We keep getting asked by gift shops and small engravers for a machine that prints full colour straight onto finished objects such as phone cases, pens, tins and small boxes. So I want a desktop UV flatbed inkjet printer, about 200 a year. It should print an area of 180 x 270 mm, on anything from a thin card to something 150 mm tall, with up to 2 kg on the table, and a full area should take no more than five minutes. Drops from neighbouring passes have to land within 0.1 mm of each other. Parked, it must fit a bench bay 480 mm wide, 620 deep and 500 high, and it can't weigh more than 20 kg, because one person will carry it in. It runs on 230 V and is rated at 150 W.

The print head is already chosen: a piezo unit with its own drive electronics, six channels and rows one inch long. Its nozzles need 0.2 to 0.6 kPa of suction at all times or they drip or starve. The ink weighs 1.1 kg per litre and needs 200 mJ/cm2 of UV to cure. The head also has to be wiped, and capped when it's idle, without anybody touching it.

It stands on an open bench with people's hands near it. One push must stop everything, nothing may sink when the power goes, a trapped finger mustn't be crushed, and stray UV has to be kept out of people's eyes. Somebody will set the height wrong one day, and the head must survive that. We're a small sheet-metal and milling shop. We have no moulding presses, and our tumbler takes sheet pieces up to 300 mm long; longer edges are deburred by hand.

---

The head has to sweep 180 mm sideways, cover 270 mm front to back, and stand anywhere from a card's thickness to 150 mm above the table. The loads are small: 20 N on the table, and a carriage that I put at 0.8 kg. What matters is stiffness, ink pressure over that height, and the width of the bay.

**One post, and a table that moves**

A portal with two posts is the obvious frame. The head parks over a capping station beside the table, so the beam is already long on the right. To reach the left edge of the print area the carriage travels 273 mm, which puts its cover 48 mm outside the base. A second 72 mm post beyond that makes the machine 497 mm wide, over the 480 allowed. I use one column at the right and a beam that is free at its left end. Parked, the width is 427 mm over the screw heads.

Front to back, I move the table. Table and payload are 2.6 kg; moving column and beam would be about 6 kg, with the ink lines. For height I lift the beam. Lowering the table would need a base at least 150 mm deeper.

The table is 200 x 300 x 3 mm aluminium, just short enough for the tumbler. It rides on one long block on a wide 12 mm rail with 340 mm of travel. The beam travels 174 mm and the carriage 292 mm.

**What the free end does**

With the carriage far left, its 8 N at 290 mm and the beam's own weight give about 3.3 N m at the column. Two blocks 63 mm apart on a 15 mm rail take that as 52 N each. The beam is milled from flat bar, with a 5 mm web and a thick lower edge for the X rail. Its sag under the carriage is 8 x 262³ / (3 x 69,000 x 339,000) = 0.002 mm, so in bending the beam isn't the soft piece.

The column is. A folded sheet column gives no flat face for a rail and has to be open in front, so the 1 mm shells are only covers. Inside stands a 10 mm aluminium spine with three pinned shelves. Two slots let the lift's yoke through and weaken it in twist, so a 15 x 45 mm rib backs the slotted length. I estimate 0.02 mm of movement at the nozzles under a 3 m/s² ramp, still to be tested. Four jack screws under the foot set the beam parallel to the table.

**Drives that hold, but don't crush**

Z gets a Tr10 x 2 screw, not a belt with a brake. Its lead angle is atan(2 / (π x 9)) = 4 degrees, so it holds the beam by friction with the power off. The Y and Z steppers can each hold 0.42 N m, but I set them down to 0.15, and Z to 0.05 on the way down. At 25% efficiency that lifts 2π x 0.15 x 0.25 / 0.002 = 118 N, against about 27 N of beam and carriage.

On Y the motor drives the table's belt through a 3:1 belt stage: 0.15 x 3 x 0.85 / 0.0064 = 60 N at most. The belt's working pull is 26 N, and a 3 m/s² ramp takes 8 N plus friction. One microstep of a sixteenth is 40 / (3 x 3200) = 0.004 mm.

X is a 40 W servo on a 20-tooth pulley: 0.07 / 0.0064 = 11 N running, where the ramp takes 2.4 N plus the drag of the sleeve. A reader on the carriage counts a strip with 180 lines an inch, in steps of 0.035 mm, so belt stretch doesn't shift the drops.

**Ink at any height**

Vented bottles fail here. With the beam up, the dampers stand 227 mm above a nearly empty bottle, which is 2.45 kPa of lift. Bottles on the beam would add over half a kilo, and their level would still fall by most of the bottle's height. I leave six sealed 80 ml bottles on the console and put 10 kPa of air over the ink. In the worst position 7.5 kPa is left before tube losses, and the dampers need 2. Each damper's valve opens at -0.9 kPa. The nozzles lie 48 mm below its middle, which gives back 0.52 kPa and leaves 0.38 kPa of suction at every height. A blocked air pump reaches 30 kPa; bottles and dampers are specified for 40.

**Light, and the first thing to touch**

The lamp follows the head, which prints only to the right at 300 mm/s, and burns on both strokes, but only while it is over the print. Counting 6 W of UV over a 36 mm window, a stroke gives 6,000 / (3.6 x 30) = about 55.6 mJ/cm2. With eight passes to a band the last drops get four strokes, 222 in all.

Head and lamp sit inside a bevelled aluminium shield that hangs 0.7 mm below the nozzles. Work set too high pushes it up, which opens two switches; after 0.5 mm it seats, still 0.2 mm below the nozzles. A printed duct takes the lamp's warm air out through the carriage's back, away from the dampers.

**Making, wiring and putting together**

The base is laser-cut and folded 1.5 mm steel, welded to a 3 mm chassis. Its long pieces are brushed by hand in the flat, before bending. On column, beam and carriage, the parts that carry rails, bearings or the head are milled aluminium. Without moulding presses, the column cap, carriage cover and ink trays are printed in resin. Rails, motors, belts, lamp, pumps, supply and station lift are bought.

Six ink tubes and one cable run in a braided sleeve from the column to the carriage, gripped at both ends; the beam's leads hang in a second loop on the right. The stop button has two contacts: one drops the relay that feeds motors, pumps, lamp, fans and head, and the other latches every driver off.

The electrics go into the open base first, then station, column, beam and carriage. The deck with the Y rail and its drive follows, with the beam raised, and then the table and the bottles. Ten screws free it for service, and two dowels put the axis back square.

**Check against the brief**

- Area: met. The nozzles reach the whole table, and all eight passes cover 288 mm of its length.
- Height of work: met, with 174 mm under the shield at the top and 0.3 mm at the bottom, low enough for a card.
- Five minutes: met by calculation. 93 strokes out and back at 2.1 s make 3.3 minutes.
- Payload: met over the table's middle, where the saddle backs the plate and a ramp takes 8 of the belt's 26 N; to be tested at its edges. At either end 2 kg bends it by at least 20 x 127³ / (3 x 69,000 x 450) = 0.44 mm, so 2 kg anywhere on the table stays open: the plate needs ribs or a longer saddle, or the buyer must agree to keep heavy work in the middle.
- Pass alignment of 0.1 mm: to be tested.
- Bay: to be checked with the UV screen and light barrier on; without them it's met, at 427 x 554 x 453 mm parked. At work the table sweeps 15 mm ahead of the console and 71 mm behind it, and the sleeve swings about 165 mm past the beam's free end.
- Mass: 17 kg estimated without screen and barrier, to be weighed.
- Number: 200 a year isn't shown. The hours of milling, welding and resin printing per machine have to be worked out.
- Power: 230 V met. With X at its 3.5 A peak, the 24 V loads would add up to about 6.4 A, or 154 W, if everything ran at once, and more at the socket. So X is capped at 2 A, which still gives 0.07 x 2 / (1.7 x 0.0064) = 13 N. That leaves 4.9 A, or 118 W, and with a supply of 85% efficiency 118 / 0.85 = 139 W at the socket. That is only 7% under 150 W, on an assumed efficiency, so it has to be measured. Z, lift and suction pump rest while X runs, as a reserve.
- Suction: met by calculation, at 0.38 kPa against 0.2 to 0.6; the dampers must prove their opening pressure, which may lie between -0.72 and -1.12 kPa.
- Cure: 222 against 200 mJ/cm2, to be tested with the real lamp.
- Wiping and capping: met for work up to 20 mm thick. The station can't follow the head higher, so with thicker work the carriage parks first, the table runs fully forward, and only then the head comes down. The table's rear edge then lies 50 mm ahead of the X rail, and work inside the print area's width clears the parked carriage by 10 mm, so capping is met there too. Wiping is missed for thick work in the table's rear right corner: in that stroke the carriage reaches 52 mm over the right edge and 39 mm over the rear one. Room for it has to be worked out.
- Stop: met for the power; how far the carriage coasts with its driver off has to be measured. Fans and head would run on if they were fed ahead of the relay, so they hang on its second pole. Only the controller, sensors and panel stay on, at 5 V and less.
- Nothing sinking: the beam should hold on its screw, to be tested with a greased nut and vibration. The station's lift needs the same test, since its screw isn't specified as self-locking.
- Trapped fingers: to be tested. Z is the worst: at 0.15 N m and with a well greased nut, at 40% efficiency, it would press with 2π x 0.15 x 0.4 / 0.002 = 188 N plus the beam's weight. That's why it gets only 0.05 N m on the way down, which leaves 63 N plus that weight. After a stop, a 28 mm knob above the top shelf frees the screw by hand, through a 48 x 28 mm opening in the right shell. Lifting the beam with it takes 27 x 0.002 / (2π x 0.25) = 0.034 N m, or 2.5 N at the knob's rim, plus the motor's own drag.
- Stray UV: missed until a switched amber screen shields the user; its size and weight have to be worked out. The lamp burns only while it is over the print, on both strokes. What still gets out is to be tested, above all at the edges of curved work.
- Wrong height: to be tested from below with flat work that spans the shield's 43 x 35 mm opening round the head, since only 0.2 mm is left to the nozzles; missed for smaller work, which can rise through it to the nozzles. The bevel is only 2 mm high, and from 300 mm/s the carriage needs 15 mm to stop, so a taller edge hits the shield's side. That needs a test. A light barrier along the beam, level with the shield, must scan the work before every print and at each new height, while the carriage waits at its station. Its mounts, its leads and the smallest step that it sees have to be worked out.

The Y rail has no shoulder to lie against, so its squareness depends on a gauge at assembly.

The UV screen, the light barrier and the room to wipe beside thick work aren't in the model below yet. All three hold up its release, and so does the open question of 2 kg at the table's ends.

design.py (build123d, millimetres) builds the pieces and their assembly, and ends with product, the parts list, where each made piece names the folder of its shop programs. Its other words: bodies: what moves as one, the first standing still; joins: how the copies of a body hold; joints: a tree, each at 0 in the pose drawn; after: joints that move first; holds_by: the pair that keeps a setting, or hand, or load; stops: copies that meet at the end of a range; couples: gears, screws, belts and cables; followers: pushed along until they touch; cables: drawn only; order: each copy with the way it comes from, and how far; show: about six seconds of the product at work; carries: the load of its use; yearly: how many are made in a year; spec: the ratings, loads, sizes and flows of such a product; drives: what moves each axis; tools: tool points with their payload; unit: two parts of one bought reducer or screw. Part 1 of 6:

FILE: design.py
"""Mini cantilever flatbed UV inkjet printer: the table runs on the base (Y), the beam on the column (Z), the carriage on the beam (X)."""
import math
from functools import cache

from build123d import *


# ---- Screws: thread pitch, clearance hole, counterbore, countersink
PITCH = {2: 0.4, 2.5: 0.45, 3: 0.5, 4: 0.7, 5: 0.8, 6: 1}
CLEAR = {2: 2.4, 2.5: 2.9, 3: 3.4, 4: 4.5, 5: 5.5, 6: 6.6}
COUNTERBORE = {3: 6.5, 4: 8, 5: 10}
COUNTERSINK = {3: 6.7, 4: 9}  # ISO 10642
CLINCH_HOLE, FOOT_NUT_HOLE, STUD_D, LEAD_IN = 4.2, 5.4, 4, 0.3
DOWEL_D, DOWEL_L, PIN_D, PIN_L, HEAD_PIN_L = 4, 10, 3, 14, 8  # ISO 2338
PRESS, SLIP, WIDE_HOLE = 0.02, 0.03, 3.8  # interference and clearance of pins; M3 clearance in bent and welded work
BEARING_BORE, BEARING_D, BEARING_W, BEARING_RELIEF = 8, 22, 7, 18.5  # bearing 608
JOURNAL_D, INNER_RING, JOURNAL_RING = 7, 12.5, 11.8  # bearing 627, the same outside; the inner rings of 608 and 627
BEARING_SEAT, BONDED_SEAT, SHAFT_SEAT, SHAFT_END = BEARING_D - 0.015, BEARING_D + 0.03, BEARING_BORE + 0.008, BEARING_BORE - 0.01  # N7, F7, m5, g6
MOTOR_SHAFT_D, SHAFT_FLAT = 5, 0.5
BELT_PITCH, BELT_W, BELT_BACK, BELT_LAND, BELT_TOOTH = 2, 6, 0.38, 0.26, 0.7  # GT2
GROOVE_W, GROOVE_DEPTH, GROOVE_R = 1.3, 0.75, 0.5  # GT2
TEETH, BIG_TEETH, PULLEY_L, PULLEY_HUB, PULLEY_MID = 20, 60, 16, 7, 11.5
IDLER_W, IDLER_D = 8.5, 18
SPACER_H, WASHER_T, SHIM_T, NUT_M4, TRIM_T, TRIM_LAP = 15, 0.8, 0.5, (4, 7, 3.2), 0.8, 3
MILL_R = 3.5  # inside corners of milled pieces

# ---- Stepper motor NEMA 17, as sold
STEPPER_NEMA_S = 42.3  # side of the square flange
STEPPER_NEMA_L = 40  # body length behind the flange's face
STEPPER_NEMA_P = 31  # pitch of the four screw holes
STEPPER_NEMA_HOLE = 3  # screw hole: thread's diameter (NEMA 8 to 17, tapped) or through hole (23, 34)
STEPPER_NEMA_DEEP = 4.5  # depth of the screw hole
STEPPER_NEMA_PILOT = 22  # centring boss's diameter
STEPPER_NEMA_PH = 2  # centring boss's height
STEPPER_NEMA_D = 5  # shaft diameter
STEPPER_NEMA_SL = 24  # shaft's length from the flange's face
STEPPER_NEMA_FLAT = 4.5  # from the flat, or the keyway's floor, to the shaft's far side; equal to D if round
STEPPER_NEMA_CUT = 5  # width of the flat or keyway
STEPPER_NEMA_CL = 15  # length of the flat or keyway from the shaft's end
STEPPER_NEMA_FRONT = 8  # front end cap's thickness
STEPPER_NEMA_REAR = 9  # rear end cap's thickness
STEPPER_NEMA_CH = 4.5  # chamfer of the four corners
STEPPER_NEMA_HEAD = 0  # room cut in the corners for screw heads, radius; 0 if the holes are tapped
STEPPER_NEMA_WIRE = 1.2  # lead's outer diameter

# ---- Power supply, as sold
POWER_SUPPLY_ENCLOSED_L = 159  # length
POWER_SUPPLY_ENCLOSED_W = 97  # width
POWER_SUPPLY_ENCLOSED_H = 30  # height
POWER_SUPPLY_ENCLOSED_HOLES = [[-58.5, -38.5], [-58.5, 38.5], [58.5, -38.5], [58.5, 38.5]]  # threaded holes in the base, x and y
POWER_SUPPLY_ENCLOSED_THREAD = 3  # their thread
POWER_SUPPLY_ENCLOSED_SCREW_IN = 2  # how deep a screw may enter the base
POWER_SUPPLY_ENCLOSED_ENDS = 7  # screw terminals
POWER_SUPPLY_ENCLOSED_PITCH = 9.5  # terminals, centre to centre
POWER_SUPPLY_ENCLOSED_STEP = 17  # length of the terminals' end
POWER_SUPPLY_ENCLOSED_VENTS = [16, 10]  # ventilation holes along and across
POWER_SUPPLY_ENCLOSED_VENT_X = -8.5  # middle of the ventilation holes
POWER_SUPPLY_ENCLOSED_FAN = []  # fan diameter; none if it cools by itself

# ---- Mains inlet IEC 60320 C14, as sold
IEC_INLET_SWITCH_W = 50  # overall width
IEC_INLET_SWITCH_H = 51.5  # overall height
IEC_INLET_SWITCH_CORE = 31  # width of the flange without its screw lugs
IEC_INLET_SWITCH_T = 3  # flange thickness
IEC_INLET_SWITCH_CUT_W = 27.5  # cut-out width
IEC_INLET_SWITCH_CUT_H = 47.5  # cut-out height
IEC_INLET_SWITCH_CUT_R = 2  # largest corner radius of the cut-out
IEC_INLET_SWITCH_SCREWS = [-20, 20]  # screws from the middle, along x; none if it snaps in
IEC_INLET_SWITCH_SCREW = 3.4  # screw hole, countersunk for M3
IEC_INLET_SWITCH_CLIPS = []  # sides with a snap, -1 and 1; none if it is screwed
IEC_INLET_SWITCH_PANEL = 5  # panel thickness (snap-in: exact, screwed: the most)
IEC_INLET_SWITCH_INLET_Y = -13.5  # middle of the inlet from the middle of the cut-out
IEC_INLET_SWITCH_FUSE_Y = [0.3]  # middle of the fuse drawer; none without a fuse
IEC_INLET_SWITCH_SWITCH_Y = 14  # middle of the switch
IEC_INLET_SWITCH_TILT = 9  # the rocker's tilt to either side
IEC_INLET_SWITCH_BEHIND = 24  # depth of the body behind the panel's outside
IEC_INLET_SWITCH_TAB = 4.8  # tab width, 0.8 thick
IEC_INLET_SWITCH_TAB_L = 8  # tab length

# ---- Stop button, as sold
EMERGENCY_STOP_D = 16  # threaded body in the hole
EMERGENCY_STOP_COLLAR = 20  # collar diameter
EMERGENCY_STOP_COLLAR_H = 5  # collar height
EMERGENCY_STOP_HEAD = 30  # mushroom head diameter
EMERGENCY_STOP_HEAD_H = 14  # head height
EMERGENCY_STOP_RISE = 27  # head's top above the panel, without a key
EMERGENCY_STOP_TRAVEL = 4  # travel to the latch
EMERGENCY_STOP_KEY_D = 0  # lock barrel in the head, 0 for twist release
EMERGENCY_STOP_PANEL = 2  # panel thickness that it is drawn for
EMERGENCY_STOP_MAX_PANEL = 3.5  # thickest panel
EMERGENCY_STOP_NUT = 20  # fixing ring diameter
EMERGENCY_STOP_NUT_H = 4  # fixing ring height
EMERGENCY_STOP_DEEP = 28  # depth behind the panel's front, without solder tabs
EMERGENCY_STOP_BLOCK_W = 8.8  # width of one contact block
EMERGENCY_STOP_BLOCK_L = 17.8  # length of the contact blocks
EMERGENCY_STOP_BLOCKS = 2  # contact blocks side by side
EMERGENCY_STOP_SCREW = 0  # head of a terminal screw, turned from behind (0: solder tabs)
EMERGENCY_STOP_TERM_W = 2.8  # solder tab's width (0: screw terminals)
EMERGENCY_STOP_TERM_T = 0.5  # solder tab's thickness
EMERGENCY_STOP_TERM_L = 6  # solder tab's length

# ---- Display 1602, as sold
LCD_MODULE_BACKPACK_W = 80  # width of the board
LCD_MODULE_BACKPACK_H = 36  # height of the board
LCD_MODULE_BACKPACK_PCB = 1.6  # thickness of the board
LCD_MODULE_BACKPACK_HX = 75  # screw holes, apart along x
LCD_MODULE_BACKPACK_HY = 31  # screw holes, apart along y
LCD_MODULE_BACKPACK_HOLE = 2.5  # screw hole
LCD_MODULE_BACKPACK_BEZEL_W = 71.3  # metal frame, width
LCD_MODULE_BACKPACK_BEZEL_H = 24.3  # metal frame, height
LCD_MODULE_BACKPACK_FRONT = 7.6  # metal frame's face over the board
LCD_MODULE_BACKPACK_VIEW_W = 64.5  # viewing area, width
LCD_MODULE_BACKPACK_VIEW_H = 16  # viewing area, height
LCD_MODULE_BACKPACK_COLS = 16  # characters in a line (1: one field of dots)
LCD_MODULE_BACKPACK_LINES = 2  # lines (1: one field of dots)
LCD_MODULE_BACKPACK_CELL_W = 2.95  # width of a character, or of the field of dots
LCD_MODULE_BACKPACK_CELL_H = 5.55  # height of a character, or of the field of dots
LCD_MODULE_BACKPACK_STEP_X = 3.55  # character to character
LCD_MODULE_BACKPACK_STEP_Y = 5.95  # line to line
LCD_MODULE_BACKPACK_PINS = 16  # holes in the pin row, 2.54 apart
LCD_MODULE_BACKPACK_PIN_X = -32.0  # pin 1, from the middle
LCD_MODULE_BACKPACK_PIN_Y = 15.5  # pin row, from the middle
LCD_MODULE_BACKPACK_BACK = 10.5  # depth behind the board's front face

# ---- Earth terminal, as sold
RING_TERMINAL_HOLE = 4.3  # hole in the ring
RING_TERMINAL_B = 8  # ring's outer diameter
RING_TERMINAL_T = 0.75  # ring thickness
RING_TERMINAL_F = 7  # from the stud's axis to the sleeve
RING_TERMINAL_H = 10  # sleeve length
RING_TERMINAL_BARREL = 3.3  # barrel's outer diameter; its bore is BARREL - 2 T
RING_TERMINAL_BARRELL = 4.8  # barrel length
RING_TERMINAL_SLEEVE = 4.3  # sleeve diameter before crimping

# ---- Grommet, as sold
RUBBER_GROMMET_HOLE = 16  # hole in the panel; the leads' plugs pass it
RUBBER_GROMMET_T = 1.5  # panel thickness
RUBBER_GROMMET_BORE = 8  # bore, for the cable
RUBBER_GROMMET_OD = 20  # flange diameter
RUBBER_GROMMET_SLIT = 0.2  # it opens here to go round finished leads
RUBBER_GROMMET_F = 2  # flange thickness, each side
RUBBER_GROMMET_H = 5.5  # height over all
RUBBER_GROMMET_SKIN = 0  # skin that closes the bore at the outer face, 0 if open

# ---- Cable tie, as sold
CABLE_TIE_BUNDLE = 8  # diameter of the bundle that it is drawn round: the beam's leads
CABLE_TIE_MAINS = 5  # and the two mains wires
CABLE_TIE_W = 2.5  # strap width
CABLE_TIE_T = 1  # strap thickness
CABLE_TIE_HEAD_L = 5  # head length, along the strap
CABLE_TIE_HEAD_W = 4.7  # width over all, across the head or its screw eye
CABLE_TIE_HEAD_H = 3.6  # head height, outward from the bundle
CABLE_TIE_HOLE = 0  # screw hole in the eye, 0 without one
CABLE_TIE_EYE_T = 0  # thickness of the eye, 0 without one

# ---- Posts of the sleeve's shelf, as sold
LONG_POST_M = 3  # both threads, major diameter
LONG_POST_PITCH = 0.5  # thread pitch
LONG_POST_L = 40  # length of the hexagon, the height that it gives
LONG_POST_STUD = 6  # stud length
LONG_POST_AF = 5.5  # width across flats
LONG_POST_DEPTH = 6  # female thread depth

# ---- Posts of the head board, as sold
SHORT_POST_M = 3  # both threads, major diameter
SHORT_POST_PITCH = 0.5  # thread pitch
SHORT_POST_L = 8  # length of the hexagon, the height that it gives
SHORT_POST_STUD = 6  # stud length
SHORT_POST_AF = 5.5  # width across flats
SHORT_POST_DEPTH = 6  # female thread depth

# ---- Base
FOOT_H, FOOT_D, FOOT_TIP, FOOT_SEAT = 32, 22, 13, 10
BASE_W, BASE_D, BASE_H, WALL = 230, 443, 78, 1.5
STEP_X, STEP_Y, CORNER_R, STEP_R = 147, 42, 18, 6.5
DECK_Z, DECK_T, DECK_GAP = FOOT_H + BASE_H, 2, 0.6
CHASSIS_T, CHASSIS_FRONT, WELD_GAP = 3, 110, 0.1
FLOOR_Z = FOOT_H + CHASSIS_T
FEET = [(28, 26), (28, 415), (300, 135), (300, 440)]
LUG_W, LUG_L, LUG_T = 12, 11, 3
LUG_IN = WALL + LUG_L / 2
DECK_LUGS = [(LUG_IN, 24, 90), (LUG_IN, 222, 90), (LUG_IN, 419, 90), (78, LUG_IN, 0), (STEP_X - LUG_IN, 29, 90), (156, STEP_Y + LUG_IN, 0), (221, STEP_Y + LUG_IN, 0),
             (BASE_W - LUG_L / 2, 245, 90), (156, BASE_D - LUG_IN, 0), (206, BASE_D - LUG_IN, 0)]  # x, y, turn
DECK_DOWELS = [(BASE_W - LUG_L / 2, y) for y in (80, 425)]  # keep the Y axis square to the column when the deck is put back
DECK_SPARE_HOLE = (41, 390)
FAN_Y, FAN_Z, FAN_SIDE, FAN_T, FAN_HOLES = 44, 73, 50, 15, 40
GRILLE = [(19.5, 58), (11, 36)]  # radius and angle of each ring's four slots
GRILLE_SLOT = 5
INLET_Y, INLET_Z, INLET_SCREWS = 338, 70, [(x, 0) for x in IEC_INLET_SWITCH_SCREWS]
BOOT_T, BOOT_DEPTH, BOOT_STRETCH = 1, 45, 1.5
VENT_X, VENT_Z, VENT_PITCH, VENTS, VENT = 172, 82, 8, 11, (30, 4)
SUPPLY_AT, EARTH_AT, CHASSIS_STUD, DECK_STUD = (75, 165), (42, 290), 16, 10
PCB, STANDOFF_H = 1.6, 10
MAIN_AT, MAIN_BOARD, MAIN_HOLES = (172, 366), (108, 149), [(x, y) for x in (-49, 49) for y in (-69.5, 0, 69.5)]
MAIN_PLUGS = {"carriage": (38, 55), "X encoder": (48, 36), "X motor": (47, 23), "X home": (48, 11), "Z high": (38, -2), "Z low": (48, -11), "Z motor": (48, -33), "pump": (48, -54),
              "stop": (9, -68), "panel": (32, -68), "supply": (-33, -67), "fan": (-48, -54), "Y motor": (-48, -27), "Y home": (-48, -11), "lift": (-48, 15), "waste": (30, 33), "air pump": (8, 50)}
VH_PITCH, XH_PITCH = 3.96, 2.5  # JST VH and XH plugs
USB_X, USB_CUT = -30, (14, 13)  # USB type B

# ---- Console
CONSOLE_W, CONSOLE_H, CONSOLE_REAR, CONSOLE_R = 100, 90, 468, 2
CONSOLE_X, CONSOLE_Z = BASE_W + CONSOLE_W / 2, FOOT_H + CONSOLE_H
NOSE_TOP, NOSE_ANGLE, NOSE_LIP = -16, 50, 7
NOSE_FRONT = NOSE_TOP - (CONSOLE_H - NOSE_LIP) / math.tan(math.radians(NOSE_ANGLE))
OVERLAY, OVERLAY_V, OVERLAY_T, FILM_T = (95, 100), 54.5, 1, 0.2  # a sealed membrane keypad
DISPLAY_V, DISPLAY_WINDOW, DISPLAY_HOLES = 76.5, (LCD_MODULE_BACKPACK_VIEW_W, 18), (LCD_MODULE_BACKPACK_HX, LCD_MODULE_BACKPACK_HY)
KEY_PITCH, KEY_ROW, KEY_CROSS, KEY_ARM = 12.4, 16.5, 40, 10.5
KEYS = [*[(k * KEY_PITCH, KEY_ROW) for k in (-2.5, -1.5, -0.5, 0.5, 2.5)], *[(k * KEY_PITCH, KEY_CROSS + v) for k in (-2.5, 1.5) for v in (-KEY_ARM, KEY_ARM)],
        *[(k * KEY_PITCH, KEY_CROSS) for k in (0.5, 2.5)]]
KEY_D, KEY_DOME, KEY_TRAVEL, KEY_PLAY = 10, 11, 0.3, 0.1
TAIL_AT, TAIL_SLOT = (-2, 25), (16, 2.5)  # the keypad's flat tail, under its adhesive
KEY_BOARD, KEY_BOARD_V, KEY_POST_H, KEY_POSTS = (52, 28), 43, 8, [(-20, 34), (-20, 52), (18.6, 40)]
KEY_PLUGS = {"main": (8, 52), "display": (-6, 52), "tail": (TAIL_AT[0], 34)}
BOTTOM_T, BOTTOM_LUGS = 1, [(s * (CONSOLE_W / 2 - LUG_IN), y) for s in (-1, 1) for y in (-45, 98)]
WIRE_WINDOW, WIRE_WINDOW_AT = (160, 50, 8), (345, 69)  # between base and console
STOP_AT, STOP_HOLE = (85, 62), 16.2  # ahead of the carriage and the beam
GROMMET_AT = (400, 104)

# ---- Service station and ink rack
WELL, WELL_Y = (84, 74), 213
LIFT, LIFT_Y, LIFT_FEET, LIFT_MOTOR = (60, 36, 54), 230, (40, 20), (28, 32)  # raises cap and wiper to the head
LIFT_STROKE, LIFT_GUIDE, LIFT_ROD, LIFT_RODS, LIFT_FLOOR, PLATFORM = 25, 16, 8, [(-18, 0), (18, 0)], 6, (72, 62, 5)
TRAY_Z, TRAY_T, TRAY_PLAY, TRAY_RIM, TRAY_RIM_T, TRAY_RIM_GAP = FLOOR_Z + LIFT[2] + PLATFORM[2], 2, 1, 3, 1.2, 0.3
PLINTH_H, PLINTH_D, STANDPIPE_D, STANDPIPE_BORE, PAD_T = 9, 9, 13, 7, 5
CAP_SCREWS, CAP_H, CAP_HOLDER_H, SPIGOT_D, EAR_T = [(-12, 27), (12, 27)], 23, 15, 2.5, 3  # spigots for hose 2 x 4
WIPER_X, WIPER_L, WIPER_H, WIPER_SCREWS = 265, 30, CAP_H + 2.5, [(0, 26), (0, 38)]  # lowered, the blade ends 0.5 under the table's top
WIPE_BITE, CAP_BITE = 0.6, 1  # on the nozzle plate
PUMP_AT, PUMP_RISE, PUMP_SCREWS, PUMP_FEET, PUMP_BRACKET = (280, 144), 35, [(-24, 0), (24, 0)], [(-13, -23), (-13, 23)], (20, 60, 66)
PUMP_PORT = (10, 16, 22)  # to each side, out from the flange, ahead of the axis
RACK_AT, RACK, RACK_T = (306, 421.5), (136, 89, 16), 1.2
SOCKET_T, SOCKET_H, RACK_BOSS = 2, 6, 8
BOTTLE, BOTTLE_H, BOTTLE_PITCH, BOTTLE_ROWS, BOTTLE_PLAY = (29, 32, 88), 125, 32, 43, 0.6
WASTE_SPOT, *INK_SPOTS = [((k - 1.5) * BOTTLE_PITCH, row * BOTTLE_ROWS / 2) for row, n in ((-1, 4), (1, 3)) for k in range(n)]
RACK_SCREWS = [(-56, 0), (8, 0)]

# ---- Ink feed: air over the ink drives it up to the carriage, where each damper's valve lets it down to the nozzles' suction
FEED_KPA, AIR_PUMP_KPA, RATED_KPA, DAMPER_LEAST_KPA, DAMPER_KPA = 10, 30, 40, 2, -0.9  # relief valve; blocked pump; bottles and dampers; a damper's inlet and outlet
AIR_PUMP_AT, AIR_PUMP, AIR_PUMP_FOOT, AIR_MOTOR, AIR_FILTER = (168, 205), (30, 24, 24), 60, (20, 30), (9, 8)  # on the chassis, under the deck
AIR_PUMP_SCREWS, AIR_PUMP_PEGS, AIR_PUMP_PEG = [(-25, 0), (25, 0)], [(-15, 0), (15, 0)], (3, 2)
AIR_PORT_X, AIR_PORT_M, AIR_PORT_DEPTH = 7, 5, 6  # pneumatic port M5
VALVE_FLATS, VALVE_H, VALVE_STUD, VALVE_VENT = 12, 16, 4, 2
AIR_BARBS, BARB_L, BLANK_CAP = (-6.5, 6.5), 4, (4.5, 5)  # the air goes from one bottle's cap to the next, and the last barb is blanked

# ---- Rails: width, height, hole pitch, screw; the block's top, underside, width, length, holes along and across, thread depth
MGN12H = dict(w=12, h=8, pitch=25, m=3, top=13, gap=3, wide=27, long=45.4, holes=(20, 20), deep=3.5)
MGW12H = dict(w=24, h=8.5, pitch=40, m=4, top=14, gap=3.4, wide=40, long=60, holes=(28, 28), deep=4)
MGN15C = dict(w=15, h=10, pitch=40, m=3, top=16, gap=4, wide=32, long=42, holes=(20, 25), deep=4)
RAIL_SINK = 4.5
SENSOR, SENSOR_SLOT, SENSOR_SCREWS = (14, 6, 13), 5, [(-3.5, 8), (3.5, 8)]  # slotted optical switch
SENSOR_LEAD = (12, 6.4, 1.7)  # passes its three-way JST XH plug

# ---- Y axis; the rail is set square to the deck's dowel holes by a gauge before its screws are tightened
Y_RAIL_X, Y_RAIL_START, Y_RAIL_L, Y_RAIL_FIRST, Y_RAIL_HOLES = 125, 16, 406, 35, 10
RAIL_CAP, RAIL_CAP_LAP = (30, 18, 12), 3
RAIL_CAP_Y = [Y_RAIL_START + RAIL_CAP_LAP - RAIL_CAP[1] / 2, Y_RAIL_START + Y_RAIL_L - RAIL_CAP_LAP + RAIL_CAP[1] / 2]
BED, BED_START = (14, 430, 12), 4
TABLE, TABLE_R, TABLE_Y = (200, 300, 3), 6, 212
Y_SADDLE = (56, 46, 2)
TABLE_Z = DECK_Z + MGW12H["top"] + Y_SADDLE[2]
Y_RANGE = [Y_RAIL_START + RAIL_CAP_LAP + MGW12H["long"] / 2 - TABLE_Y, Y_RAIL_START + Y_RAIL_L - RAIL_CAP_LAP - MGW12H["long"] / 2 - TABLE_Y]
Y_BELT_X, Y_IDLER_Y, Y_PULLEY_Y = 94, 22, 416
FORK_W, FORK_BACK, FORK_WEB, FORK_LEG, FORK_TOP, FORK_SCREWS = 16, 15, 5, 3, 1.5, [(-3.7, 8), (3.7, 8)]
FORK_PLAY = 0.2
FORK_H, Y_BELT_Z = FORK_LEG + IDLER_W + FORK_PLAY + FORK_TOP, DECK_Z + FORK_LEG + IDLER_W / 2
HOUSING_D, HOUSING_H, HOUSING_LIP, HOUSING_HOLES, Y_SHAFT_D = 36, 42, 4, 20.5, 10
HOUSING_Z, KEY_NOTCH = DECK_Z - DECK_T - HOUSING_H, (6, 1.5)
REDUCTION_SPAN, Y_PLATE, Y_PLATE_SLIDE = 58.6, (44, 102, 3), 2  # a belt of 200 mm
Y_SENSOR_AT = (41, 42)
FLAG_T, Y_FLAG, Y_FLAG_PLATE = 1.5, (24, 10), (20, 46, 2)  # the Y flag passes 1.3 over its sensor's screws
Y_FLAG_SCREWS = [(0, -18.5), (0, 18.5)]
CLAMP_L, CLAMP_GAP, CLAMP_LIP, CLAMP_STEP, CLAMP_HEEL, CLAMP_PLATE_T, TOOTHED_PLATE_T = 28, 0.55, 4, 3.3, 8.3, 2, 3
CLAMP_MOUNT, CLAMP_SCREWS = 10, [(-10, -5.3), (10, -5.3)]
Y_CLAMP_BODY, Y_CLAMP_BOLT, X_CLAMP_BODY, X_CLAMP_BOLT = 11, 6, 8, 3.5
Y_JAW_X = Y_BELT_X - 6.7

# ---- Column and Z axis
COLUMN_Y, COLUMN_W, COLUMN_D, COLUMN_TOP, SHELL_T, SHELL_R, SHELL_OPEN = 336, 72, 80, 450, 1, 1.5, 26
SHELL_Z, CAP_PLAY = CONSOLE_Z + 0.6, 0.5
COLUMN_CAP, CAP_TOP, CAP_CORNER, CAP_TAB, CAP_TAB_FRONT, CAP_TAB_R = (78, 86, 17), 3, 5, (22, 25), 3.5, 2
SPINE_W, SPINE_T, SPINE_FRONT, SPINE_TOP = COLUMN_W - 2 * SHELL_T, 10, 299, 448
SPINE_BACK, SHELF_T = SPINE_FRONT + SPINE_T, 10
SPINE_Z, SHELF_FRONT = FLOOR_Z + SHELF_T, SPINE_FRONT + SPINE_T - COLUMN_Y
SLOT_X, SLOT_W, SLOT_Z = 11, 6.4, (158, 368)
FOOT_PLATE_D, FOOT_BOLTS, FOOT_DOWELS, SPINE_BOLTS = 74, [(x, y) for x in (-27, 27) for y in (-16, 28)], [(-27, 6), (27, 6)], (-27, -9, 9, 27)
DOWEL_FLOAT = 2  # the second dowel of deck and column stands in a slot that points at the first
FOOT_JACKS = [(x, y) for x in (-30, 30) for y in (-6, 18)]  # tilt the column against its bolts until the beam runs parallel to the table
SHELF_SCREWS, SHELF_PINS, SHELF_PIN_IN, SHELF_REAR, Z_STOP_Y = (-24, 24), (-17, 17), 6, 23, -22.5
MOTOR_SHELF_Z, BEARING_SHELF_Z, BEARING_SHELF_T, TOP_SHELF_Z, WIRE_NOTCH = 87, 132, 16, 360, 44
RETAINER, RETAINER_HOLES = (36, 36, 2), 27
SCREW_D, SCREW_LEAD, SCREW_Z, SCREW_TOP, SCREW_TAIL = 10, 2, BEARING_SHELF_Z + BEARING_SHELF_T, 358, 113  # Tr10 x 2, core 7.5
SCREW_COLLAR, SCREW_LOCK, LOCK_THREAD, LOCK_PITCH, JOURNAL_L = (11.5, 5), 10, 6, 0.75, 2 * BEARING_W - 1
RIB, RIB_Z, RIB_SCREWS = (15, 45, 208), 150, (14, 74, 134, 194)  # stiffens the slotted length of the spine against twist
RIB_X = (RIB[0] - SPINE_W) / 2
COUPLING_Z, COUPLING_D, COUPLING_L = 98.5, 19, 25
KNOB, KNOB_SHAFT, KNOB_Z, KNOB_WINDOW = (28, 16), 6, 373, (48, 28, 8)  # turns the lead screw by hand, through the right shell
NUT_FLANGE, NUT_FLANGE_T, NUT_BARREL, NUT_L, NUT_HOLES = 27, 4, 14, 16, 14.5
Z_RAIL_Z, Z_RAIL_L, Z_RAIL_FIRST, Z_RAIL_HOLES, Z_BLOCKS = 123, 322, 32, 8, (148.5, 211.5)
Z_RAIL_PINS = [(-(MGN15C["w"] + PIN_D) / 2, z - SPINE_Z) for z in (127, 435)]  # the rail is pushed against them
SADDLE_BACK, Z_SADDLE, YOKE_Z = SPINE_FRONT - MGN15C["top"], (56, 94, 6), 180
YOKE_W, YOKE_L, YOKE_H, YOKE_T, YOKE_SCREWS, YOKE_BOLT_Y = 23, 37, 20, 3, (-5, 5), -20.5
YOKE_PLAY, YOKE_LEAD_IN = 0.1, 0.8  # the play comes off the nut block's neck
NUT_BLOCK, NUT_NECK, NUT_SHOULDER, NUT_REAR, NUT_BLOCK_R = 30, -25.5, -10.5, 18, 5.5
Z_RANGE = [SCREW_Z + SPACER_H + 3 - YOKE_Z + YOKE_H / 2, TOP_SHELF_Z - YOKE_Z - YOKE_H / 2]  # from the stop screw's head to the top shelf
Z_SENSOR_X, Z_SENSORS, Z_FLAG, Z_FLAG_SCREWS = 24, (171, 354.5), (35, 40, 12), (-5, 5)
SHELL_SCREWS = [(-32, 365), (31, 365), (-32, 150), (14, 140)]  # y from the column's middle, z
SLEEVE_D, SLEEVE_Y, BAR_W, BAR_T, ANVIL_T = 16, 334, 8, 2, 3
INSERT, CABLE_D, TUBE_D = (16.8, 16), 6, 3  # the bars squeeze it to the spacers' height
CABLE_SPOT, TUBE_SPOTS = (-4.3, 0), [(4.6, -3.6), (1, -3.6), (1, 0), (4.6, 0), (4.6, 3.6), (1, 3.6)]  # in the sleeve: rearward, outward
SLEEVE_SHELF_Z = TOP_SHELF_Z + SHELF_T + LONG_POST_L
SLEEVE_BAR_X, SLEEVE_BAR_SPAN, SLEEVE_POSTS, SLEEVE_WINDOW, SLEEVE_SILL = 239, 54, [(25, -15), (25, 15)], 64, 406.5
TUBE_WINDOW, TUBE_WINDOW_Z = (44, 24, 5), 270
GUARD_W, GUARD_TONGUE, GUARD_SCREWS = 58, 30, [(-20, 140), (20, 140), (-9, 365), (9, 365)]

# ---- Beam and X axis; u along the beam from the column's middle, v up from the belt's middle
BEAM_BACK, BEAM_T, BEAM_WEB = SADDLE_BACK - Z_SADDLE[2], 20, 5
BEAM_U, BEAM_V, BEAM_END, HOLLOW_V = (-328, 94), (-30, 40), 4, (-9.5, 37)
RAIL_SHOULDER = 1  # the X rail is pushed down onto it
PAD_U, PAD_V = 60, 44.5  # carries the root cover
BEAM_BOLTS, BEAM_DOWELS = [(u, v) for u in (-21, 21) for v in (0, 30)], [(-21, 15), (21, 15)]
X_RAIL_U, X_RAIL_V, X_RAIL_L, X_RAIL_FIRST, X_RAIL_HOLES = -322, -15.5, 378, 10, 15
X_IDLER_U, X_MOTOR_U, X_BELT_OUT = -312, 74, 17
SERVO_D, SERVO_L, SERVO_BOSS, SERVO_SCREWS, SERVO_SHAFT, SERVO_PLUG_V = 38, 50, 13, [(-12.5, 0), (12.5, 0)], 21, 38
ENCODER_L, CLIP_T, CLIP_W, CLIP_SCREW = 9, 1.2, 10, (-11, 0)
LEAD_BRACKET, LEAD_BRACKET_T, LEAD_BRACKET_AT, LEAD_BRACKET_SCREWS, CLIP_REACH = (14, 20, 86), 2, (52, 12), [(-9.5, -5), (-9.5, 5)], 68
CLIP_H = CABLE_TIE_BUNDLE / 2 + CLIP_T
SLIDER, SLIDER_SCREWS, SLIDER_LOCK = (16, 16, X_BELT_OUT - IDLER_W / 2 - BEAM_WEB), (-4.5, 4.5), 5
STRIP_U, STRIP_V, STRIP_W, STRIP_T, STRIP_POST, STRIP_SCREWS, STRIP_PLATE_T, STRIP_PEG, STRIP_TAIL = (-314, 70), 18.5, 7, 0.2, (10, 19, 6), [(0, -6), (0, 6)], 1.2, 2.8, 12
X_SENSOR_AT = (49, 29.5)
X_RANGE, X_CLAMP_U, X_JAW_V, BUFFER_D, BUFFER_PIN = [-290, 2], 16, 6.15, 9, (6, 18)
BUFFERS = [(X_CLAMP_U + end + side * (CLAMP_L + BUFFER_D) / 2, 0) for end, side in zip(X_RANGE, (-1, 1))]
ROOT_FRONT, ROOT_D, ROOT_T, ROOT_SCREW = 24, 58, 1.2, (72, 9)
ROOT_U, ROOT_PLAY, ROOT_END_V = (59, BEAM_U[1] + ROOT_T), 1, -20  # it seats on the beam's top and end, and is clear below

# ---- Carriage; u from the column's middle when parked
COVER_X, COVER_Y, COVER_Z = 225, 160, 135
COVER_W, COVER_D, COVER_H, COVER_SHOULDER, COVER_R, COVER_T = 110, 86, 123, 56, 3.5, 2.5
HOOD_D, HOOD_LEFT, HOOD_RIGHT = 38, 112, 100  # the hood's lower edges, over the cover's
COVER_RAKE, HOOD_SEAM = (30, 5), (0.6, 0.4)  # the lower edge rises to the left; the seam where the hood begins
INTAKE, INTAKE_AT, INTAKE_PITCH, INTAKES = (40, 3), (42, -40), 8, 6  # in the right wall: the lamp's fan draws room air over head and dampers
COVER_SCREW_X, COVER_SIDE_Z = 255.5, 215  # the side screw
X_BLOCK_U, BACK_Y, BACK_T = 10, BEAM_BACK - BEAM_T - MGN12H["top"], 6
BACK_U, BACK_V, BACK_SHOULDER = (-50, 52.5), (-40, 53), 32
FRAME_Z, FRAME_T, FRAME_W, FRAME_WINDOW, FRAME_BOLTS = 144, 6, 101, (91, 59), (-38, 0, 38)
FRAME_Y = (COVER_Y + COVER_T, BACK_Y - BACK_T)
HEAD_U, HEAD_Y, NOZZLE_Z, HEAD_NOSE, HEAD_H, HEAD_SCREWS = 16, 200, 134, (38, 34), 24, [(-25, 0), (25, -14), (25, 14)]
NOZZLE_ROW = 25.4
HEAD_PLATE, HEAD_PLATE_TOP = (100, 74.5, 4), 142
PULL_SCREWS, PUSH_SCREWS = [(13, 33.5), (-38, -33.5), (38, -33.5)], [(6, 33.5), (-31, -33.5), (31, -33.5)]  # level the head
HEAD_PINS, FRAME_PINS = [(-25, -14), (25, 0)], [(-45, -33.5), (45, -33.5)]  # keep its rows square to the beam
INKS, DAMPER_PITCH, DAMPER, DIAPHRAGM = 6, 7, (6.4, 28, 32), (22, 0.5)
LAMP_U, LAMP_NOSE, LAMP_FACE_Z, LAMP_H, LAMP_SCREWS = -30, (18, 36), 136.5, 40, [(0, -24), (0, 24)]
LAMP_SINK, LAMP_BASE, LAMP_FAN, LAMP_SPACER = (25, 40), 10, (25, 10), 2  # nylon spacers keep its heat out of the head plate
LAMP_Z = HEAD_PLATE_TOP + LAMP_SPACER
DUCT_T, DUCT_PLAY, DUCT_EAR, DUCT_SCREWS = 1.5, 0.3, (20, 60), [(-5, 55), (5, 55)]
SHIELD, SHIELD_TRAVEL, SHIELD_BEVEL, SHIELD_PLAY = (100, 64, 4.2), 0.5, 2, 1  # it hangs 0.7 below the nozzles, and 0.2 when pushed home
SHIELD_SCREWS, SHIELD_SWITCHES = [(u, y) for u in (-41, 41) for y in (-24.5, 24.5)], [(-8, -25), (-8, 25)]
SHOULDER, SHOULDER_HEAD, SWITCH_THREAD, SWITCH_H, PLUNGER_D = (4, 2.5), (7, 1.4), 6, 12, 2
WIPE_ROOM, BLADE_SLOT = 4, (36, 5)  # the blade runs off the nose here, and stands there while the head is capped
HEAD_BOARD_AT, HEAD_BOARD, HEAD_BOARD_HOLES = (22, 25), (56, 54), (48, 46)
HEAD_PLUGS = {"main": (-10, -3), "head data": (-11, -22), "head power": (8, -22), "lamp": (-24, -13.5), "reader": (22, 8), "shield": (-24, 10)}
READER_U, READER, READER_SCREWS, READER_THREAD, READER_BOLTS = 10, (14, 10, 12), [(-4, 0), (4, 0)], 5.1, [(-5, -10), (5, -10)]
READER_REACH = BEAM_BACK - BEAM_WEB - STRIP_POST[2] - STRIP_T / 2 - BACK_Y
BRACKET_W, HANGER_U, HANGER_V, HANGER_L, HANGER_BAR, HANGER_SPAN, HANGER_BOLTS = 20, -8.5, 52, 38, (-6, 22), 23, [(-5, -14), (5, -14)]

UP, DOWN, LEFT, RIGHT, FRONT, REAR = (0, 0, 1), (0, 0, -1), (-1, 0, 0), (1, 0, 0), (0, -1, 0), (0, 1, 0)
ON, UNDER, CUT = (Align.CENTER, Align.CENTER, Align.MIN), (Align.CENTER, Align.CENTER, Align.MAX), Mode.SUBTRACT


# ---- Patterns and features

def grid(a, b, x=0, y=0):
    return [(x + i * a / 2, y + j * b / 2) for i in (-1, 1) for j in (-1, 1)]


def level(spots, z, x=0, y=0):
    """A flat pattern about (x, y), at the height z."""
    return [(x + s[0], y + s[1], z) for s in spots]


def facing(spot, way):
    return Location(Plane(spot, z_dir=way))


def upright(x, y, z):
    """The place of a plate that stands facing the front."""
    return Location((x, y, z), (90, 0, 0))


def rail_holes(kind, first, count):
    return [first + k * kind["pitch"] for k in range(count)]


def slab(x0, x1, y0, y1, z0, z1, mode=Mode.ADD):
    with Locations((x0, y0, z0)):
        Box(x1 - x0, y1 - y0, z1 - z0, align=Align.MIN, mode=mode)


def disc(d, z0, z1, x=0, y=0, mode=Mode.ADD):
    with Locations((x, y, z0)):
        Cylinder(d / 2, z1 - z0, align=ON, mode=mode)


def drill(spots, d, depth, face=UP):
    """Plain holes into the face that looks that way."""
    with Locations(*[facing(s, face) for s in spots]):
        Cylinder(d / 2, depth, align=UNDER, mode=CUT)


def tap(spots, m, depth, face=UP):
    """Blind threads, drilled three pitches deeper."""
    drill(spots, m, depth, face)
    drill(spots, m - PITCH[m], depth + 3 * PITCH[m], face)


def counterbore(spots, m, depth, face=UP):
    drill(spots, CLEAR[m], depth, face)
    drill(spots, COUNTERBORE[m], m, face)


def mouth(spots, d, wide, face=UP):
    """A 90 degree cone at the mouth of a hole."""
    with Locations(*[facing(s, face) for s in spots]):
        Cone(d / 2, wide / 2, (wide - d) / 2, align=UNDER, mode=CUT)


def countersink(spots, m, depth, face=UP):
    drill(spots, CLEAR[m], depth, face)
    mouth(spots, CLEAR[m], COUNTERSINK[m], face)


def seat(spots, d, depth, face=UP):
    """A bored or reamed seat with its lead-in."""
    drill(spots, d, depth, face)
    mouth(spots, d, d + 2 * LEAD_IN, face)


def belt_grooves():
    """Grooves for the belt's teeth, across the face z = 0."""
    with BuildSketch(Plane.XZ) as grooves:
        with Locations((0, -GROOVE_DEPTH)), GridLocations(BELT_PITCH, 0, CLAMP_L // BELT_PITCH, 1):
            RectangleRounded(GROOVE_W, 3, GROOVE_R, align=(Align.CENTER, Align.MIN))
    extrude(grooves.sketch, CLAMP_L, both=True, mode=CUT)


def folded(path, t, *radii):
    """The section of a bent sheet: the metal lies left of the path. One inside radius for all bends, or one for each."""
    near = [Vector(p) for p in path]
    sides = [Vector(a.Y - b.Y, b.X - a.X).normalized() for a, b in zip(near, near[1:])]
    far = [p + (a + b) * (t / (1 + a.dot(b))) for p, a, b in zip(near, sides[:1] + sides, sides + sides[-1:])]
    with BuildSketch() as section:
        Polygon(*near, *far[::-1], align=None)
        for p, q, a, b, r in zip(near[1:], far[1:], sides, sides[1:], radii * len(path)):
            inside, outside = (q, p) if a.cross(b).Z > 0 else (p, q)
            fillet(section.vertices().sort_by_distance(inside)[0], r)
            fillet(section.vertices().sort_by_distance(outside)[0], r + t)
    return section.sketch


def flat_plate(size, spots, d, r=2):
    """A rectangular blank with round corners and plain holes."""
    with BuildPart() as plate:
        with BuildSketch():
            RectangleRounded(size[0], size[1], r)
            with Locations(*spots):
                Circle(d / 2, mode=CUT)
        extrude(amount=size[2])
    return plate.part


# ---- Base

def base_plan(inset, right_side):
    """The base's outline, inset from the wall's outside; right_side runs from the step to the rear."""
    corners = {(inset, BASE_D - inset): CORNER_R - inset, (inset, inset): CORNER_R - inset, (STEP_X - inset, inset): STEP_R - inset, (STEP_X - inset, STEP_Y + inset): STEP_R - WALL + inset}
    with BuildSketch() as plan:
        Polygon(*corners, *right_side, align=None)
        for corner, r in corners.items():
            fillet(plan.vertices().sort_by_distance((*corner, 0))[0], r)
    return plan.sketch


COLUMN_SEAT, COLUMN_SLOT = level(FOOT_DOWELS, CHASSIS_T, CONSOLE_X, COLUMN_Y)


def column_slot():
    """It holds the column square, and takes up the scatter in its dowels' distance."""
    with BuildSketch(Plane(COLUMN_SLOT)) as slot:
        SlotCenterToCenter(DOWEL_FLOAT, DOWEL_D + SLIP)
    return slot.sketch


def make_chassis():
    inset, edge = WALL + WELD_GAP, BASE_W - WELD_GAP
    left, right, rear = BASE_W + inset, BASE_W + CONSOLE_W - inset, CONSOLE_REAR - inset
    with BuildPart() as chassis:
        extrude(base_plan(inset, [(edge, STEP_Y + inset), (edge, CHASSIS_FRONT), (right, CHASSIS_FRONT), (right, rear), (left, rear), (left, BASE_D - inset)]), CHASSIS_T)
        drill(level(FEET, CHASSIS_T), FOOT_NUT_HOLE, CHASSIS_T)
        drill([(*EARTH_AT, CHASSIS_T)], STUD_D - PRESS, CHASSIS_T)
        drill(level([(y, x) for x, y in POWER_SUPPLY_ENCLOSED_HOLES], CHASSIS_T, *SUPPLY_AT), CLEAR[3], CHASSIS_T)
        drill(level(MAIN_HOLES, CHASSIS_T, *MAIN_AT), CLINCH_HOLE, CHASSIS_T)
        drill(level(FOOT_BOLTS, CHASSIS_T, CONSOLE_X, COLUMN_Y), CLEAR[6], CHASSIS_T)
        seat([COLUMN_SEAT], DOWEL_D + SLIP, CHASSIS_T)
        extrude(column_slot(), CHASSIS_T, dir=DOWN, mode=CUT)
        chamfer(chassis.edges(Select.LAST).group_by(Axis.Z)[-1], LEAD_IN)
        drill(level(FOOT_JACKS, CHASSIS_T, CONSOLE_X, COLUMN_Y), 4, CHASSIS_T)
        drill(level(PUMP_FEET, CHASSIS_T, *PUMP_AT) + level(grid(*LIFT_FEET), CHASSIS_T, CONSOLE_X, LIFT_Y), CLEAR[3], CHASSIS_T)
        drill(level(AIR_PUMP_SCREWS, CHASSIS_T, *AIR_PUMP_AT), 3, CHASSIS_T)
        drill(level(AIR_PUMP_PEGS, CHASSIS_T, *AIR_PUMP_AT), CLEAR[3], CHASSIS_T)
    return chassis.part


def make_base_wall():
    big, small = CORNER_R - WALL, STEP_R - WALL
    with BuildPart() as wall:
        extrude(folded([(BASE_W, BASE_D), (0, BASE_D), (0, 0), (STEP_X, 0), (STEP_X, STEP_Y), (BASE_W, STEP_Y)], WALL, big, big, small, small), BASE_H, dir=UP)
        with BuildSketch(Plane.YZ):
            for r, angle in GRILLE:
                for quarter in range(0, 360, 90):
                    SlotArc(Edge.make_circle(r, Plane((FAN_Y, FAN_Z - FOOT_H)).rotated((0, 0, quarter - angle / 2)), 0, angle), GRILLE_SLOT)
            with Locations(*grid(FAN_HOLES, FAN_HOLES, FAN_Y, FAN_Z - FOOT_H), *[(INLET_Y, INLET_Z - FOOT_H + u) for u, _ in INLET_SCREWS]):
                Circle(CLEAR[3] / 2)
            with Locations((INLET_Y, INLET_Z - FOOT_H)):
                RectangleRounded(IEC_INLET_SWITCH_CUT_H, IEC_INLET_SWITCH_CUT_W, 1.5)
        extrude(amount=WALL, mode=CUT)
        with BuildSketch(Plane.XZ.offset(-BASE_D)):  # air outlet and USB socket
            with Locations((VENT_X, VENT_Z - FOOT_H)), GridLocations(VENT_PITCH, 0, VENTS, 1):
                SlotOverall(*VENT, rotation=90)
            with Locations((MAIN_AT[0] + USB_X, STANDOFF_H + PCB + USB_CUT[1] / 2 - 1)):
                RectangleRounded(*USB_CUT, 1)
        extrude(amount=WALL, mode=CUT)
    return wall.part


def make_lug():
    return flat_plate((LUG_W, LUG_L, LUG_T), [(0, 0)], 3, 1)


def make_dowel_lug():  # reamed after welding, in a jig on the column's dowel holes
    with BuildPart() as lug:
        add(make_lug())
        seat([(0, 0, LUG_T)], DOWEL_D - PRESS, LUG_T)
    return lug.part

def make_deck():
    inset, edge = WALL + DECK_GAP, BASE_W - DECK_GAP
    root = inset + 3 * DECK_T
    with BuildPart() as deck:
        extrude(base_plan(inset, [(edge, STEP_Y + inset), (edge, BASE_D - inset)]), DECK_T, dir=DOWN)
        slab(Y_BELT_X - FORK_W / 2 - DECK_T, Y_BELT_X + FORK_W / 2 + DECK_T, 0, root, -DECK_T, 0, CUT)  # reliefs beside the tensioner's tab
        extrude(Plane.YZ.offset(Y_BELT_X) * folded([(inset, FORK_H), (inset, -DECK_T), (root, -DECK_T)], DECK_T, DECK_T), FORK_W / 2, both=True)
        drill([(Y_BELT_X + x, inset, z) for x, z in FORK_SCREWS], CLEAR[3], DECK_T, FRONT)
        drill(level(DECK_LUGS, 0), WIDE_HOLE, DECK_T)
        drill([(*EARTH_AT, 0)], STUD_D - PRESS, DECK_T)
        drill(level([*grid(HOUSING_HOLES, HOUSING_HOLES, Y_BELT_X, Y_PULLEY_Y), *[(Y_RAIL_X, y) for y in RAIL_CAP_Y]], 0), CLEAR[3], DECK_T)
        drill([(Y_RAIL_X, Y_RAIL_START + y, 0) for y in rail_holes(MGW12H, Y_RAIL_FIRST, Y_RAIL_HOLES)], CLEAR[4], DECK_T)
        drill([(Y_BELT_X, Y_PULLEY_Y, 0)], BEARING_RELIEF, DECK_T)
        drill(level(SENSOR_SCREWS, 0, *Y_SENSOR_AT), CLINCH_HOLE, DECK_T)
        drill([(*DECK_SPARE_HOLE, 0)], CLEAR[4], DECK_T)
        seat([(*DECK_DOWELS[0], 0)], DOWEL_D + SLIP, DECK_T)
        with BuildSketch():
            with Locations(DECK_DOWELS[1]):
                SlotCenterToCenter(DOWEL_FLOAT, DOWEL_D + 0.1, rotation=90)
            with Locations(Y_SENSOR_AT):
                RectangleRounded(*SENSOR_LEAD)
            with Locations((Y_BELT_X, Y_IDLER_Y)):  # guides the tip of the idler's axle
                SlotOverall(9, CLEAR[3], rotation=90)
        extrude(amount=-DECK_T, mode=CUT)
    return deck.part


PANEL = Plane((0, NOSE_FRONT, NOSE_LIP)).rotated((NOSE_ANGLE, 0, 0))  # the console's sloped face


def make_console():
    half, bend = CONSOLE_W / 2, CONSOLE_R + WALL
    first, last, eave = NOSE_TOP + bend * math.tan(math.radians(NOSE_ANGLE / 2)), CONSOLE_REAR - bend, CONSOLE_H - bend
    on_slope = lambda z: (NOSE_TOP - (CONSOLE_H - z) / math.tan(math.radians(NOSE_ANGLE)), z)
    lip, inner = [(NOSE_FRONT, NOSE_LIP), (NOSE_FRONT, 0)], half - WALL - 2 * WELD_GAP
    with BuildPart() as console:
        extrude(Plane.YZ * folded([(CONSOLE_REAR, 0), (CONSOLE_REAR, CONSOLE_H), (NOSE_TOP, CONSOLE_H), *lip], WALL, CONSOLE_R), inner, both=True)
        for x in (-half, half - bend):  # room for the sides' bends; the corner seams are welded and ground, and drawn open
            slab(x, x + bend, NOSE_TOP, CONSOLE_REAR, eave - 1, CONSOLE_H, CUT)
            with Locations(Location((x, *on_slope(eave + 1)), (NOSE_ANGLE, 0, 0))):
                Box(bend, 2 * bend, 2 * bend, align=(Align.MIN, Align.MIN, Align.CENTER), mode=CUT)
        extrude(Plane.XZ.offset(-first) * folded([(half, 0), (half, CONSOLE_H), (-half, CONSOLE_H), (-half, 0)], WALL, CONSOLE_R), last - first, dir=REAR)
        with BuildSketch(Plane.YZ.offset(-half), Plane.YZ.offset(half - WALL)):
            Polygon((CONSOLE_REAR, 0), (CONSOLE_REAR, eave), on_slope(eave), *lip, align=None)
        extrude(amount=WALL)
        slab(-half, -half + WALL, CHASSIS_FRONT - WELD_GAP, BASE_D - WALL, 0, CHASSIS_T, CUT)  # the chassis passes here
        with BuildSketch(Plane.YZ.offset(-half)):
            with Locations((WIRE_WINDOW_AT[0], WIRE_WINDOW_AT[1] - FOOT_H)):
                RectangleRounded(*WIRE_WINDOW)
        extrude(amount=WALL, mode=CUT)
        drill([(half, STOP_AT[0], STOP_AT[1] - FOOT_H)], STOP_HOLE, WALL, RIGHT)
        drill([(half, GROMMET_AT[0], GROMMET_AT[1] - FOOT_H)], RUBBER_GROMMET_HOLE, WALL, RIGHT)
        with BuildSketch(Plane.XY.offset(CONSOLE_H)):
            with Locations((0, WELL_Y)):
                RectangleRounded(*WELL, 1)
            with Locations((0, COLUMN_Y)):
                Rectangle(SPINE_W + 0.8, FOOT_PLATE_D + 2)
        extrude(amount=-WALL, mode=CUT)
        drill(level(RACK_SCREWS, CONSOLE_H, RACK_AT[0] - CONSOLE_X, RACK_AT[1]), CLINCH_HOLE, WALL)
        with BuildSketch(PANEL):
            with Locations((0, DISPLAY_V)):
                RectangleRounded(DISPLAY_WINDOW[0] + 1, DISPLAY_WINDOW[1] + 1, 1)
            with Locations(TAIL_AT):
                SlotOverall(*TAIL_SLOT)
            with Locations(*KEY_POSTS, *grid(*DISPLAY_HOLES, 0, DISPLAY_V)):
                Circle(CLINCH_HOLE / 2)
        extrude(amount=-WALL, mode=CUT)
    return console.part


def make_bottom_cover():
    half = CONSOLE_W / 2 - WALL - DECK_GAP
    with BuildPart() as cover:
        slab(-half, half, NOSE_FRONT + WALL + DECK_GAP, CHASSIS_FRONT - DECK_GAP, 0, BOTTOM_T)
        fillet(cover.edges().filter_by(Axis.Z), 2)
        drill(level(BOTTOM_LUGS, BOTTOM_T), WIDE_HOLE, BOTTOM_T)
    return cover.part


def on_key_board(u, v):
    """A spot of the panel on the key board, whose parts face inward."""
    return -u, v - KEY_BOARD_V


def make_key_board():
    return flat_plate((*KEY_BOARD, PCB), [on_key_board(*post) for post in KEY_POSTS], 3.2)


def make_main_board():
    return flat_plate((*MAIN_BOARD, PCB), MAIN_HOLES, 3.2)


# ---- Service station and ink rack

DRAIN = (HEAD_U, HEAD_Y - WELL_Y)  # from the well's middle
STATION_SCREWS = [(u + x, DRAIN[1] + y) for u, spots in ((HEAD_U, CAP_SCREWS), (WIPER_X - CONSOLE_X, WIPER_SCREWS)) for x, y in spots]
WIPER_REST = (WIPER_X - CONSOLE_X, DRAIN[1])


def tray_plan(inset):
    """The tray's outline, inset from its wall's outside."""
    with BuildSketch() as plan:
        RectangleRounded(*[side - 2 * (TRAY_PLAY + inset) for side in WELL], 2 * TRAY_T - inset)
    return plan.sketch


def make_service_tray():  # a closed basin: screws and hose pass through plinths, 7 above its floor, so that it holds 34 ml
    rim = CONSOLE_Z + TRAY_RIM_GAP - TRAY_Z
    with BuildPart() as tray:
        extrude(tray_plan(0), rim)
        extrude(Plane.XY.offset(rim) * tray_plan(-TRAY_RIM), TRAY_RIM_T)  # covers the gap in the console
        extrude(Plane.XY.offset(TRAY_T) * tray_plan(TRAY_T), rim, mode=CUT)
        for x, y in [*STATION_SCREWS, WIPER_REST]:
            disc(PLINTH_D, 0, PLINTH_H, x, y)
        disc(STANDPIPE_D, 0, PLINTH_H, *DRAIN)
        drill(level(STATION_SCREWS, PLINTH_H), CLEAR[3], PLINTH_H)
        drill([(*DRAIN, PLINTH_H)], STANDPIPE_BORE, PLINTH_H)
    return tray.part


def make_absorber_pad():  # soaks up what is wiped and spat; changed at service
    with BuildPart() as pad:
        with BuildSketch():
            add(tray_plan(TRAY_T + TRAY_PLAY / 2))
            with Locations((0, min(y for _, y in STATION_SCREWS) - (PLINTH_D + TRAY_PLAY) / 2)):  # it ends at the screws' plinths
                Rectangle(*WELL, align=(Align.CENTER, Align.MIN), mode=CUT)
            with Locations(WIPER_REST):
                Circle((PLINTH_D + TRAY_PLAY) / 2, mode=CUT)
            with Locations(DRAIN):
                Circle((STANDPIPE_D + TRAY_PLAY) / 2, mode=CUT)
        extrude(amount=PAD_T)
    return pad.part


def make_pump_bracket():
    foot, wide, high = PUMP_BRACKET
    with BuildPart() as bracket:
        extrude(Plane.XZ * folded([(-foot, 0), (0, 0), (0, high)], WALL, WALL), wide / 2, both=True)
        drill(level(PUMP_FEET, WALL), CLINCH_HOLE, WALL)
        drill([(0, 0, PUMP_RISE)], 29, WALL, RIGHT)
        drill([(0, 0, PUMP_RISE + z) for z, _ in PUMP_SCREWS], CLINCH_HOLE, WALL, RIGHT)
    return bracket.part


def bottle_spots(out=0):
    """The bottles' outlines with their play, grown by so much."""
    wide, deep = (side + BOTTLE_PLAY + 2 * out for side in BOTTLE[:2])
    with BuildSketch() as spots:
        with Locations(*INK_SPOTS):
            RectangleRounded(wide, deep, 3 + out)
        with Locations(WASTE_SPOT):
            Circle(wide / 2)
    return spots.sketch


def make_bottle_tray():  # a closed pan that holds 49 ml round the bottles
    deep, high = RACK[1] - 2 * RACK_T - TRAY_PLAY, RACK[2] - RACK_T
    with BuildPart() as tray:
        Box(RACK[0], deep, high, align=ON)
        chamfer(tray.edges().filter_by(Axis.X).group_by(Axis.Z)[-1], RACK_T / 2)  # clears the holder's bends
        with BuildSketch(Plane.XY.offset(TRAY_T)):
            RectangleRounded(RACK[0] - 2 * TRAY_T, deep - 2 * TRAY_T, TRAY_T)
        extrude(amount=high, mode=CUT)
        extrude(bottle_spots(SOCKET_T), TRAY_T + SOCKET_H, dir=UP)  # a socket for each bottle's foot
        extrude(Plane.XY.offset(TRAY_T) * bottle_spots(), SOCKET_H, dir=UP, mode=CUT)
        for x, y in RACK_SCREWS:
            disc(RACK_BOSS, 0, high, x, y)
        drill(level(RACK_SCREWS, high), CLEAR[3], high)
    return tray.part


def make_bottle_holder():
    half, high = RACK[1] / 2, RACK[2]
    with BuildPart() as top:
        extrude(Plane.YZ * folded([(half, 0), (half, high), (-half, high), (-half, 0)], RACK_T, RACK_T), RACK[0] / 2, both=True)
        extrude(Plane.XY.offset(high) * bottle_spots(), RACK_T, dir=DOWN, mode=CUT)
        drill(level(RACK_SCREWS, high), CLEAR[3], RACK_T)
    return top.part


# ---- Y axis

def make_rail_bed():
    with BuildPart() as bed:
        slab(-BED[0] / 2, BED[0] / 2, 0, BED[1], -BED[2], 0)
        drill([(0, Y_RAIL_START - BED_START + y, 0) for y in rail_holes(MGW12H, Y_RAIL_FIRST, Y_RAIL_HOLES)], 4, BED[2])
        drill([(0, y - BED_START, 0) for y in RAIL_CAP_Y], 3, BED[2])
    return bed.part


def make_rail_cap():
    half, rear = MGW12H["w"] / 2 + 0.3, RAIL_CAP[1] / 2
    with BuildPart() as cap:
        Box(*RAIL_CAP, align=ON)
        chamfer(cap.edges().filter_by(Axis.Y).group_by(Axis.Z)[-1] + cap.edges().filter_by(Axis.X).group_by(Axis.Z)[-1].sort_by(Axis.Y)[:1], 1)
        slab(-half, half, rear - RAIL_CAP_LAP - 0.3, rear, 0, MGW12H["h"] + 0.3, CUT)
        drill([(0, 0, RAIL_CAP[2])], CLEAR[3], RAIL_CAP[2])
    return cap.part


def make_idler_fork():
    with BuildPart() as fork:
        slab(-FORK_W / 2, FORK_W / 2, -FORK_BACK, 0, 0, FORK_H)
        disc(FORK_W, 0, FORK_H)
        slab(-FORK_W, FORK_W, FORK_WEB - FORK_BACK, FORK_W, FORK_LEG, FORK_H - FORK_TOP, CUT)
        drill([(0, 0, FORK_H)], CLEAR[3], FORK_TOP)
        drill([(0, 0, FORK_LEG)], 3, FORK_LEG)
        drill([(x, -FORK_BACK, z) for x, z in FORK_SCREWS], 3, FORK_WEB, FRONT)
    return fork.part


def make_y_housing():
    with BuildPart() as housing:
        disc(HOUSING_D, 0, HOUSING_H)
        chamfer(housing.edges().filter_by(GeomType.CIRCLE), LEAD_IN)
        drill([(0, 0, HOUSING_H)], BEARING_RELIEF, HOUSING_H)
        seat([(0, 0, 0)], BONDED_SEAT, HOUSING_H - HOUSING_LIP, DOWN)
        slab(0, HOUSING_D, -KEY_NOTCH[0] / 2, KEY_NOTCH[0] / 2, HOUSING_H - KEY_NOTCH[1], HOUSING_H, CUT)  # the way to the pulley's set screw
        tap(level(grid(HOUSING_HOLES, HOUSING_HOLES), HOUSING_H), 3, 7)
        tap(level(grid(HOUSING_HOLES, HOUSING_HOLES), 0), 3, 7, DOWN)
    return housing.part


Y_SHAFT_ENDS = (-STEPPER_NEMA_SL, Y_BELT_Z - PULLEY_MID + PULLEY_L - HOUSING_Z)  # from the housing's lower face
Y_SHAFT_COLLAR = (BEARING_W + 0.2, HOUSING_H - HOUSING_LIP - BEARING_W)  # the motor plate keeps the bearings in, and doesn't squeeze them
Y_SHAFT_SEATS = (Y_SHAFT_COLLAR[0] - BEARING_W, Y_SHAFT_COLLAR[1])
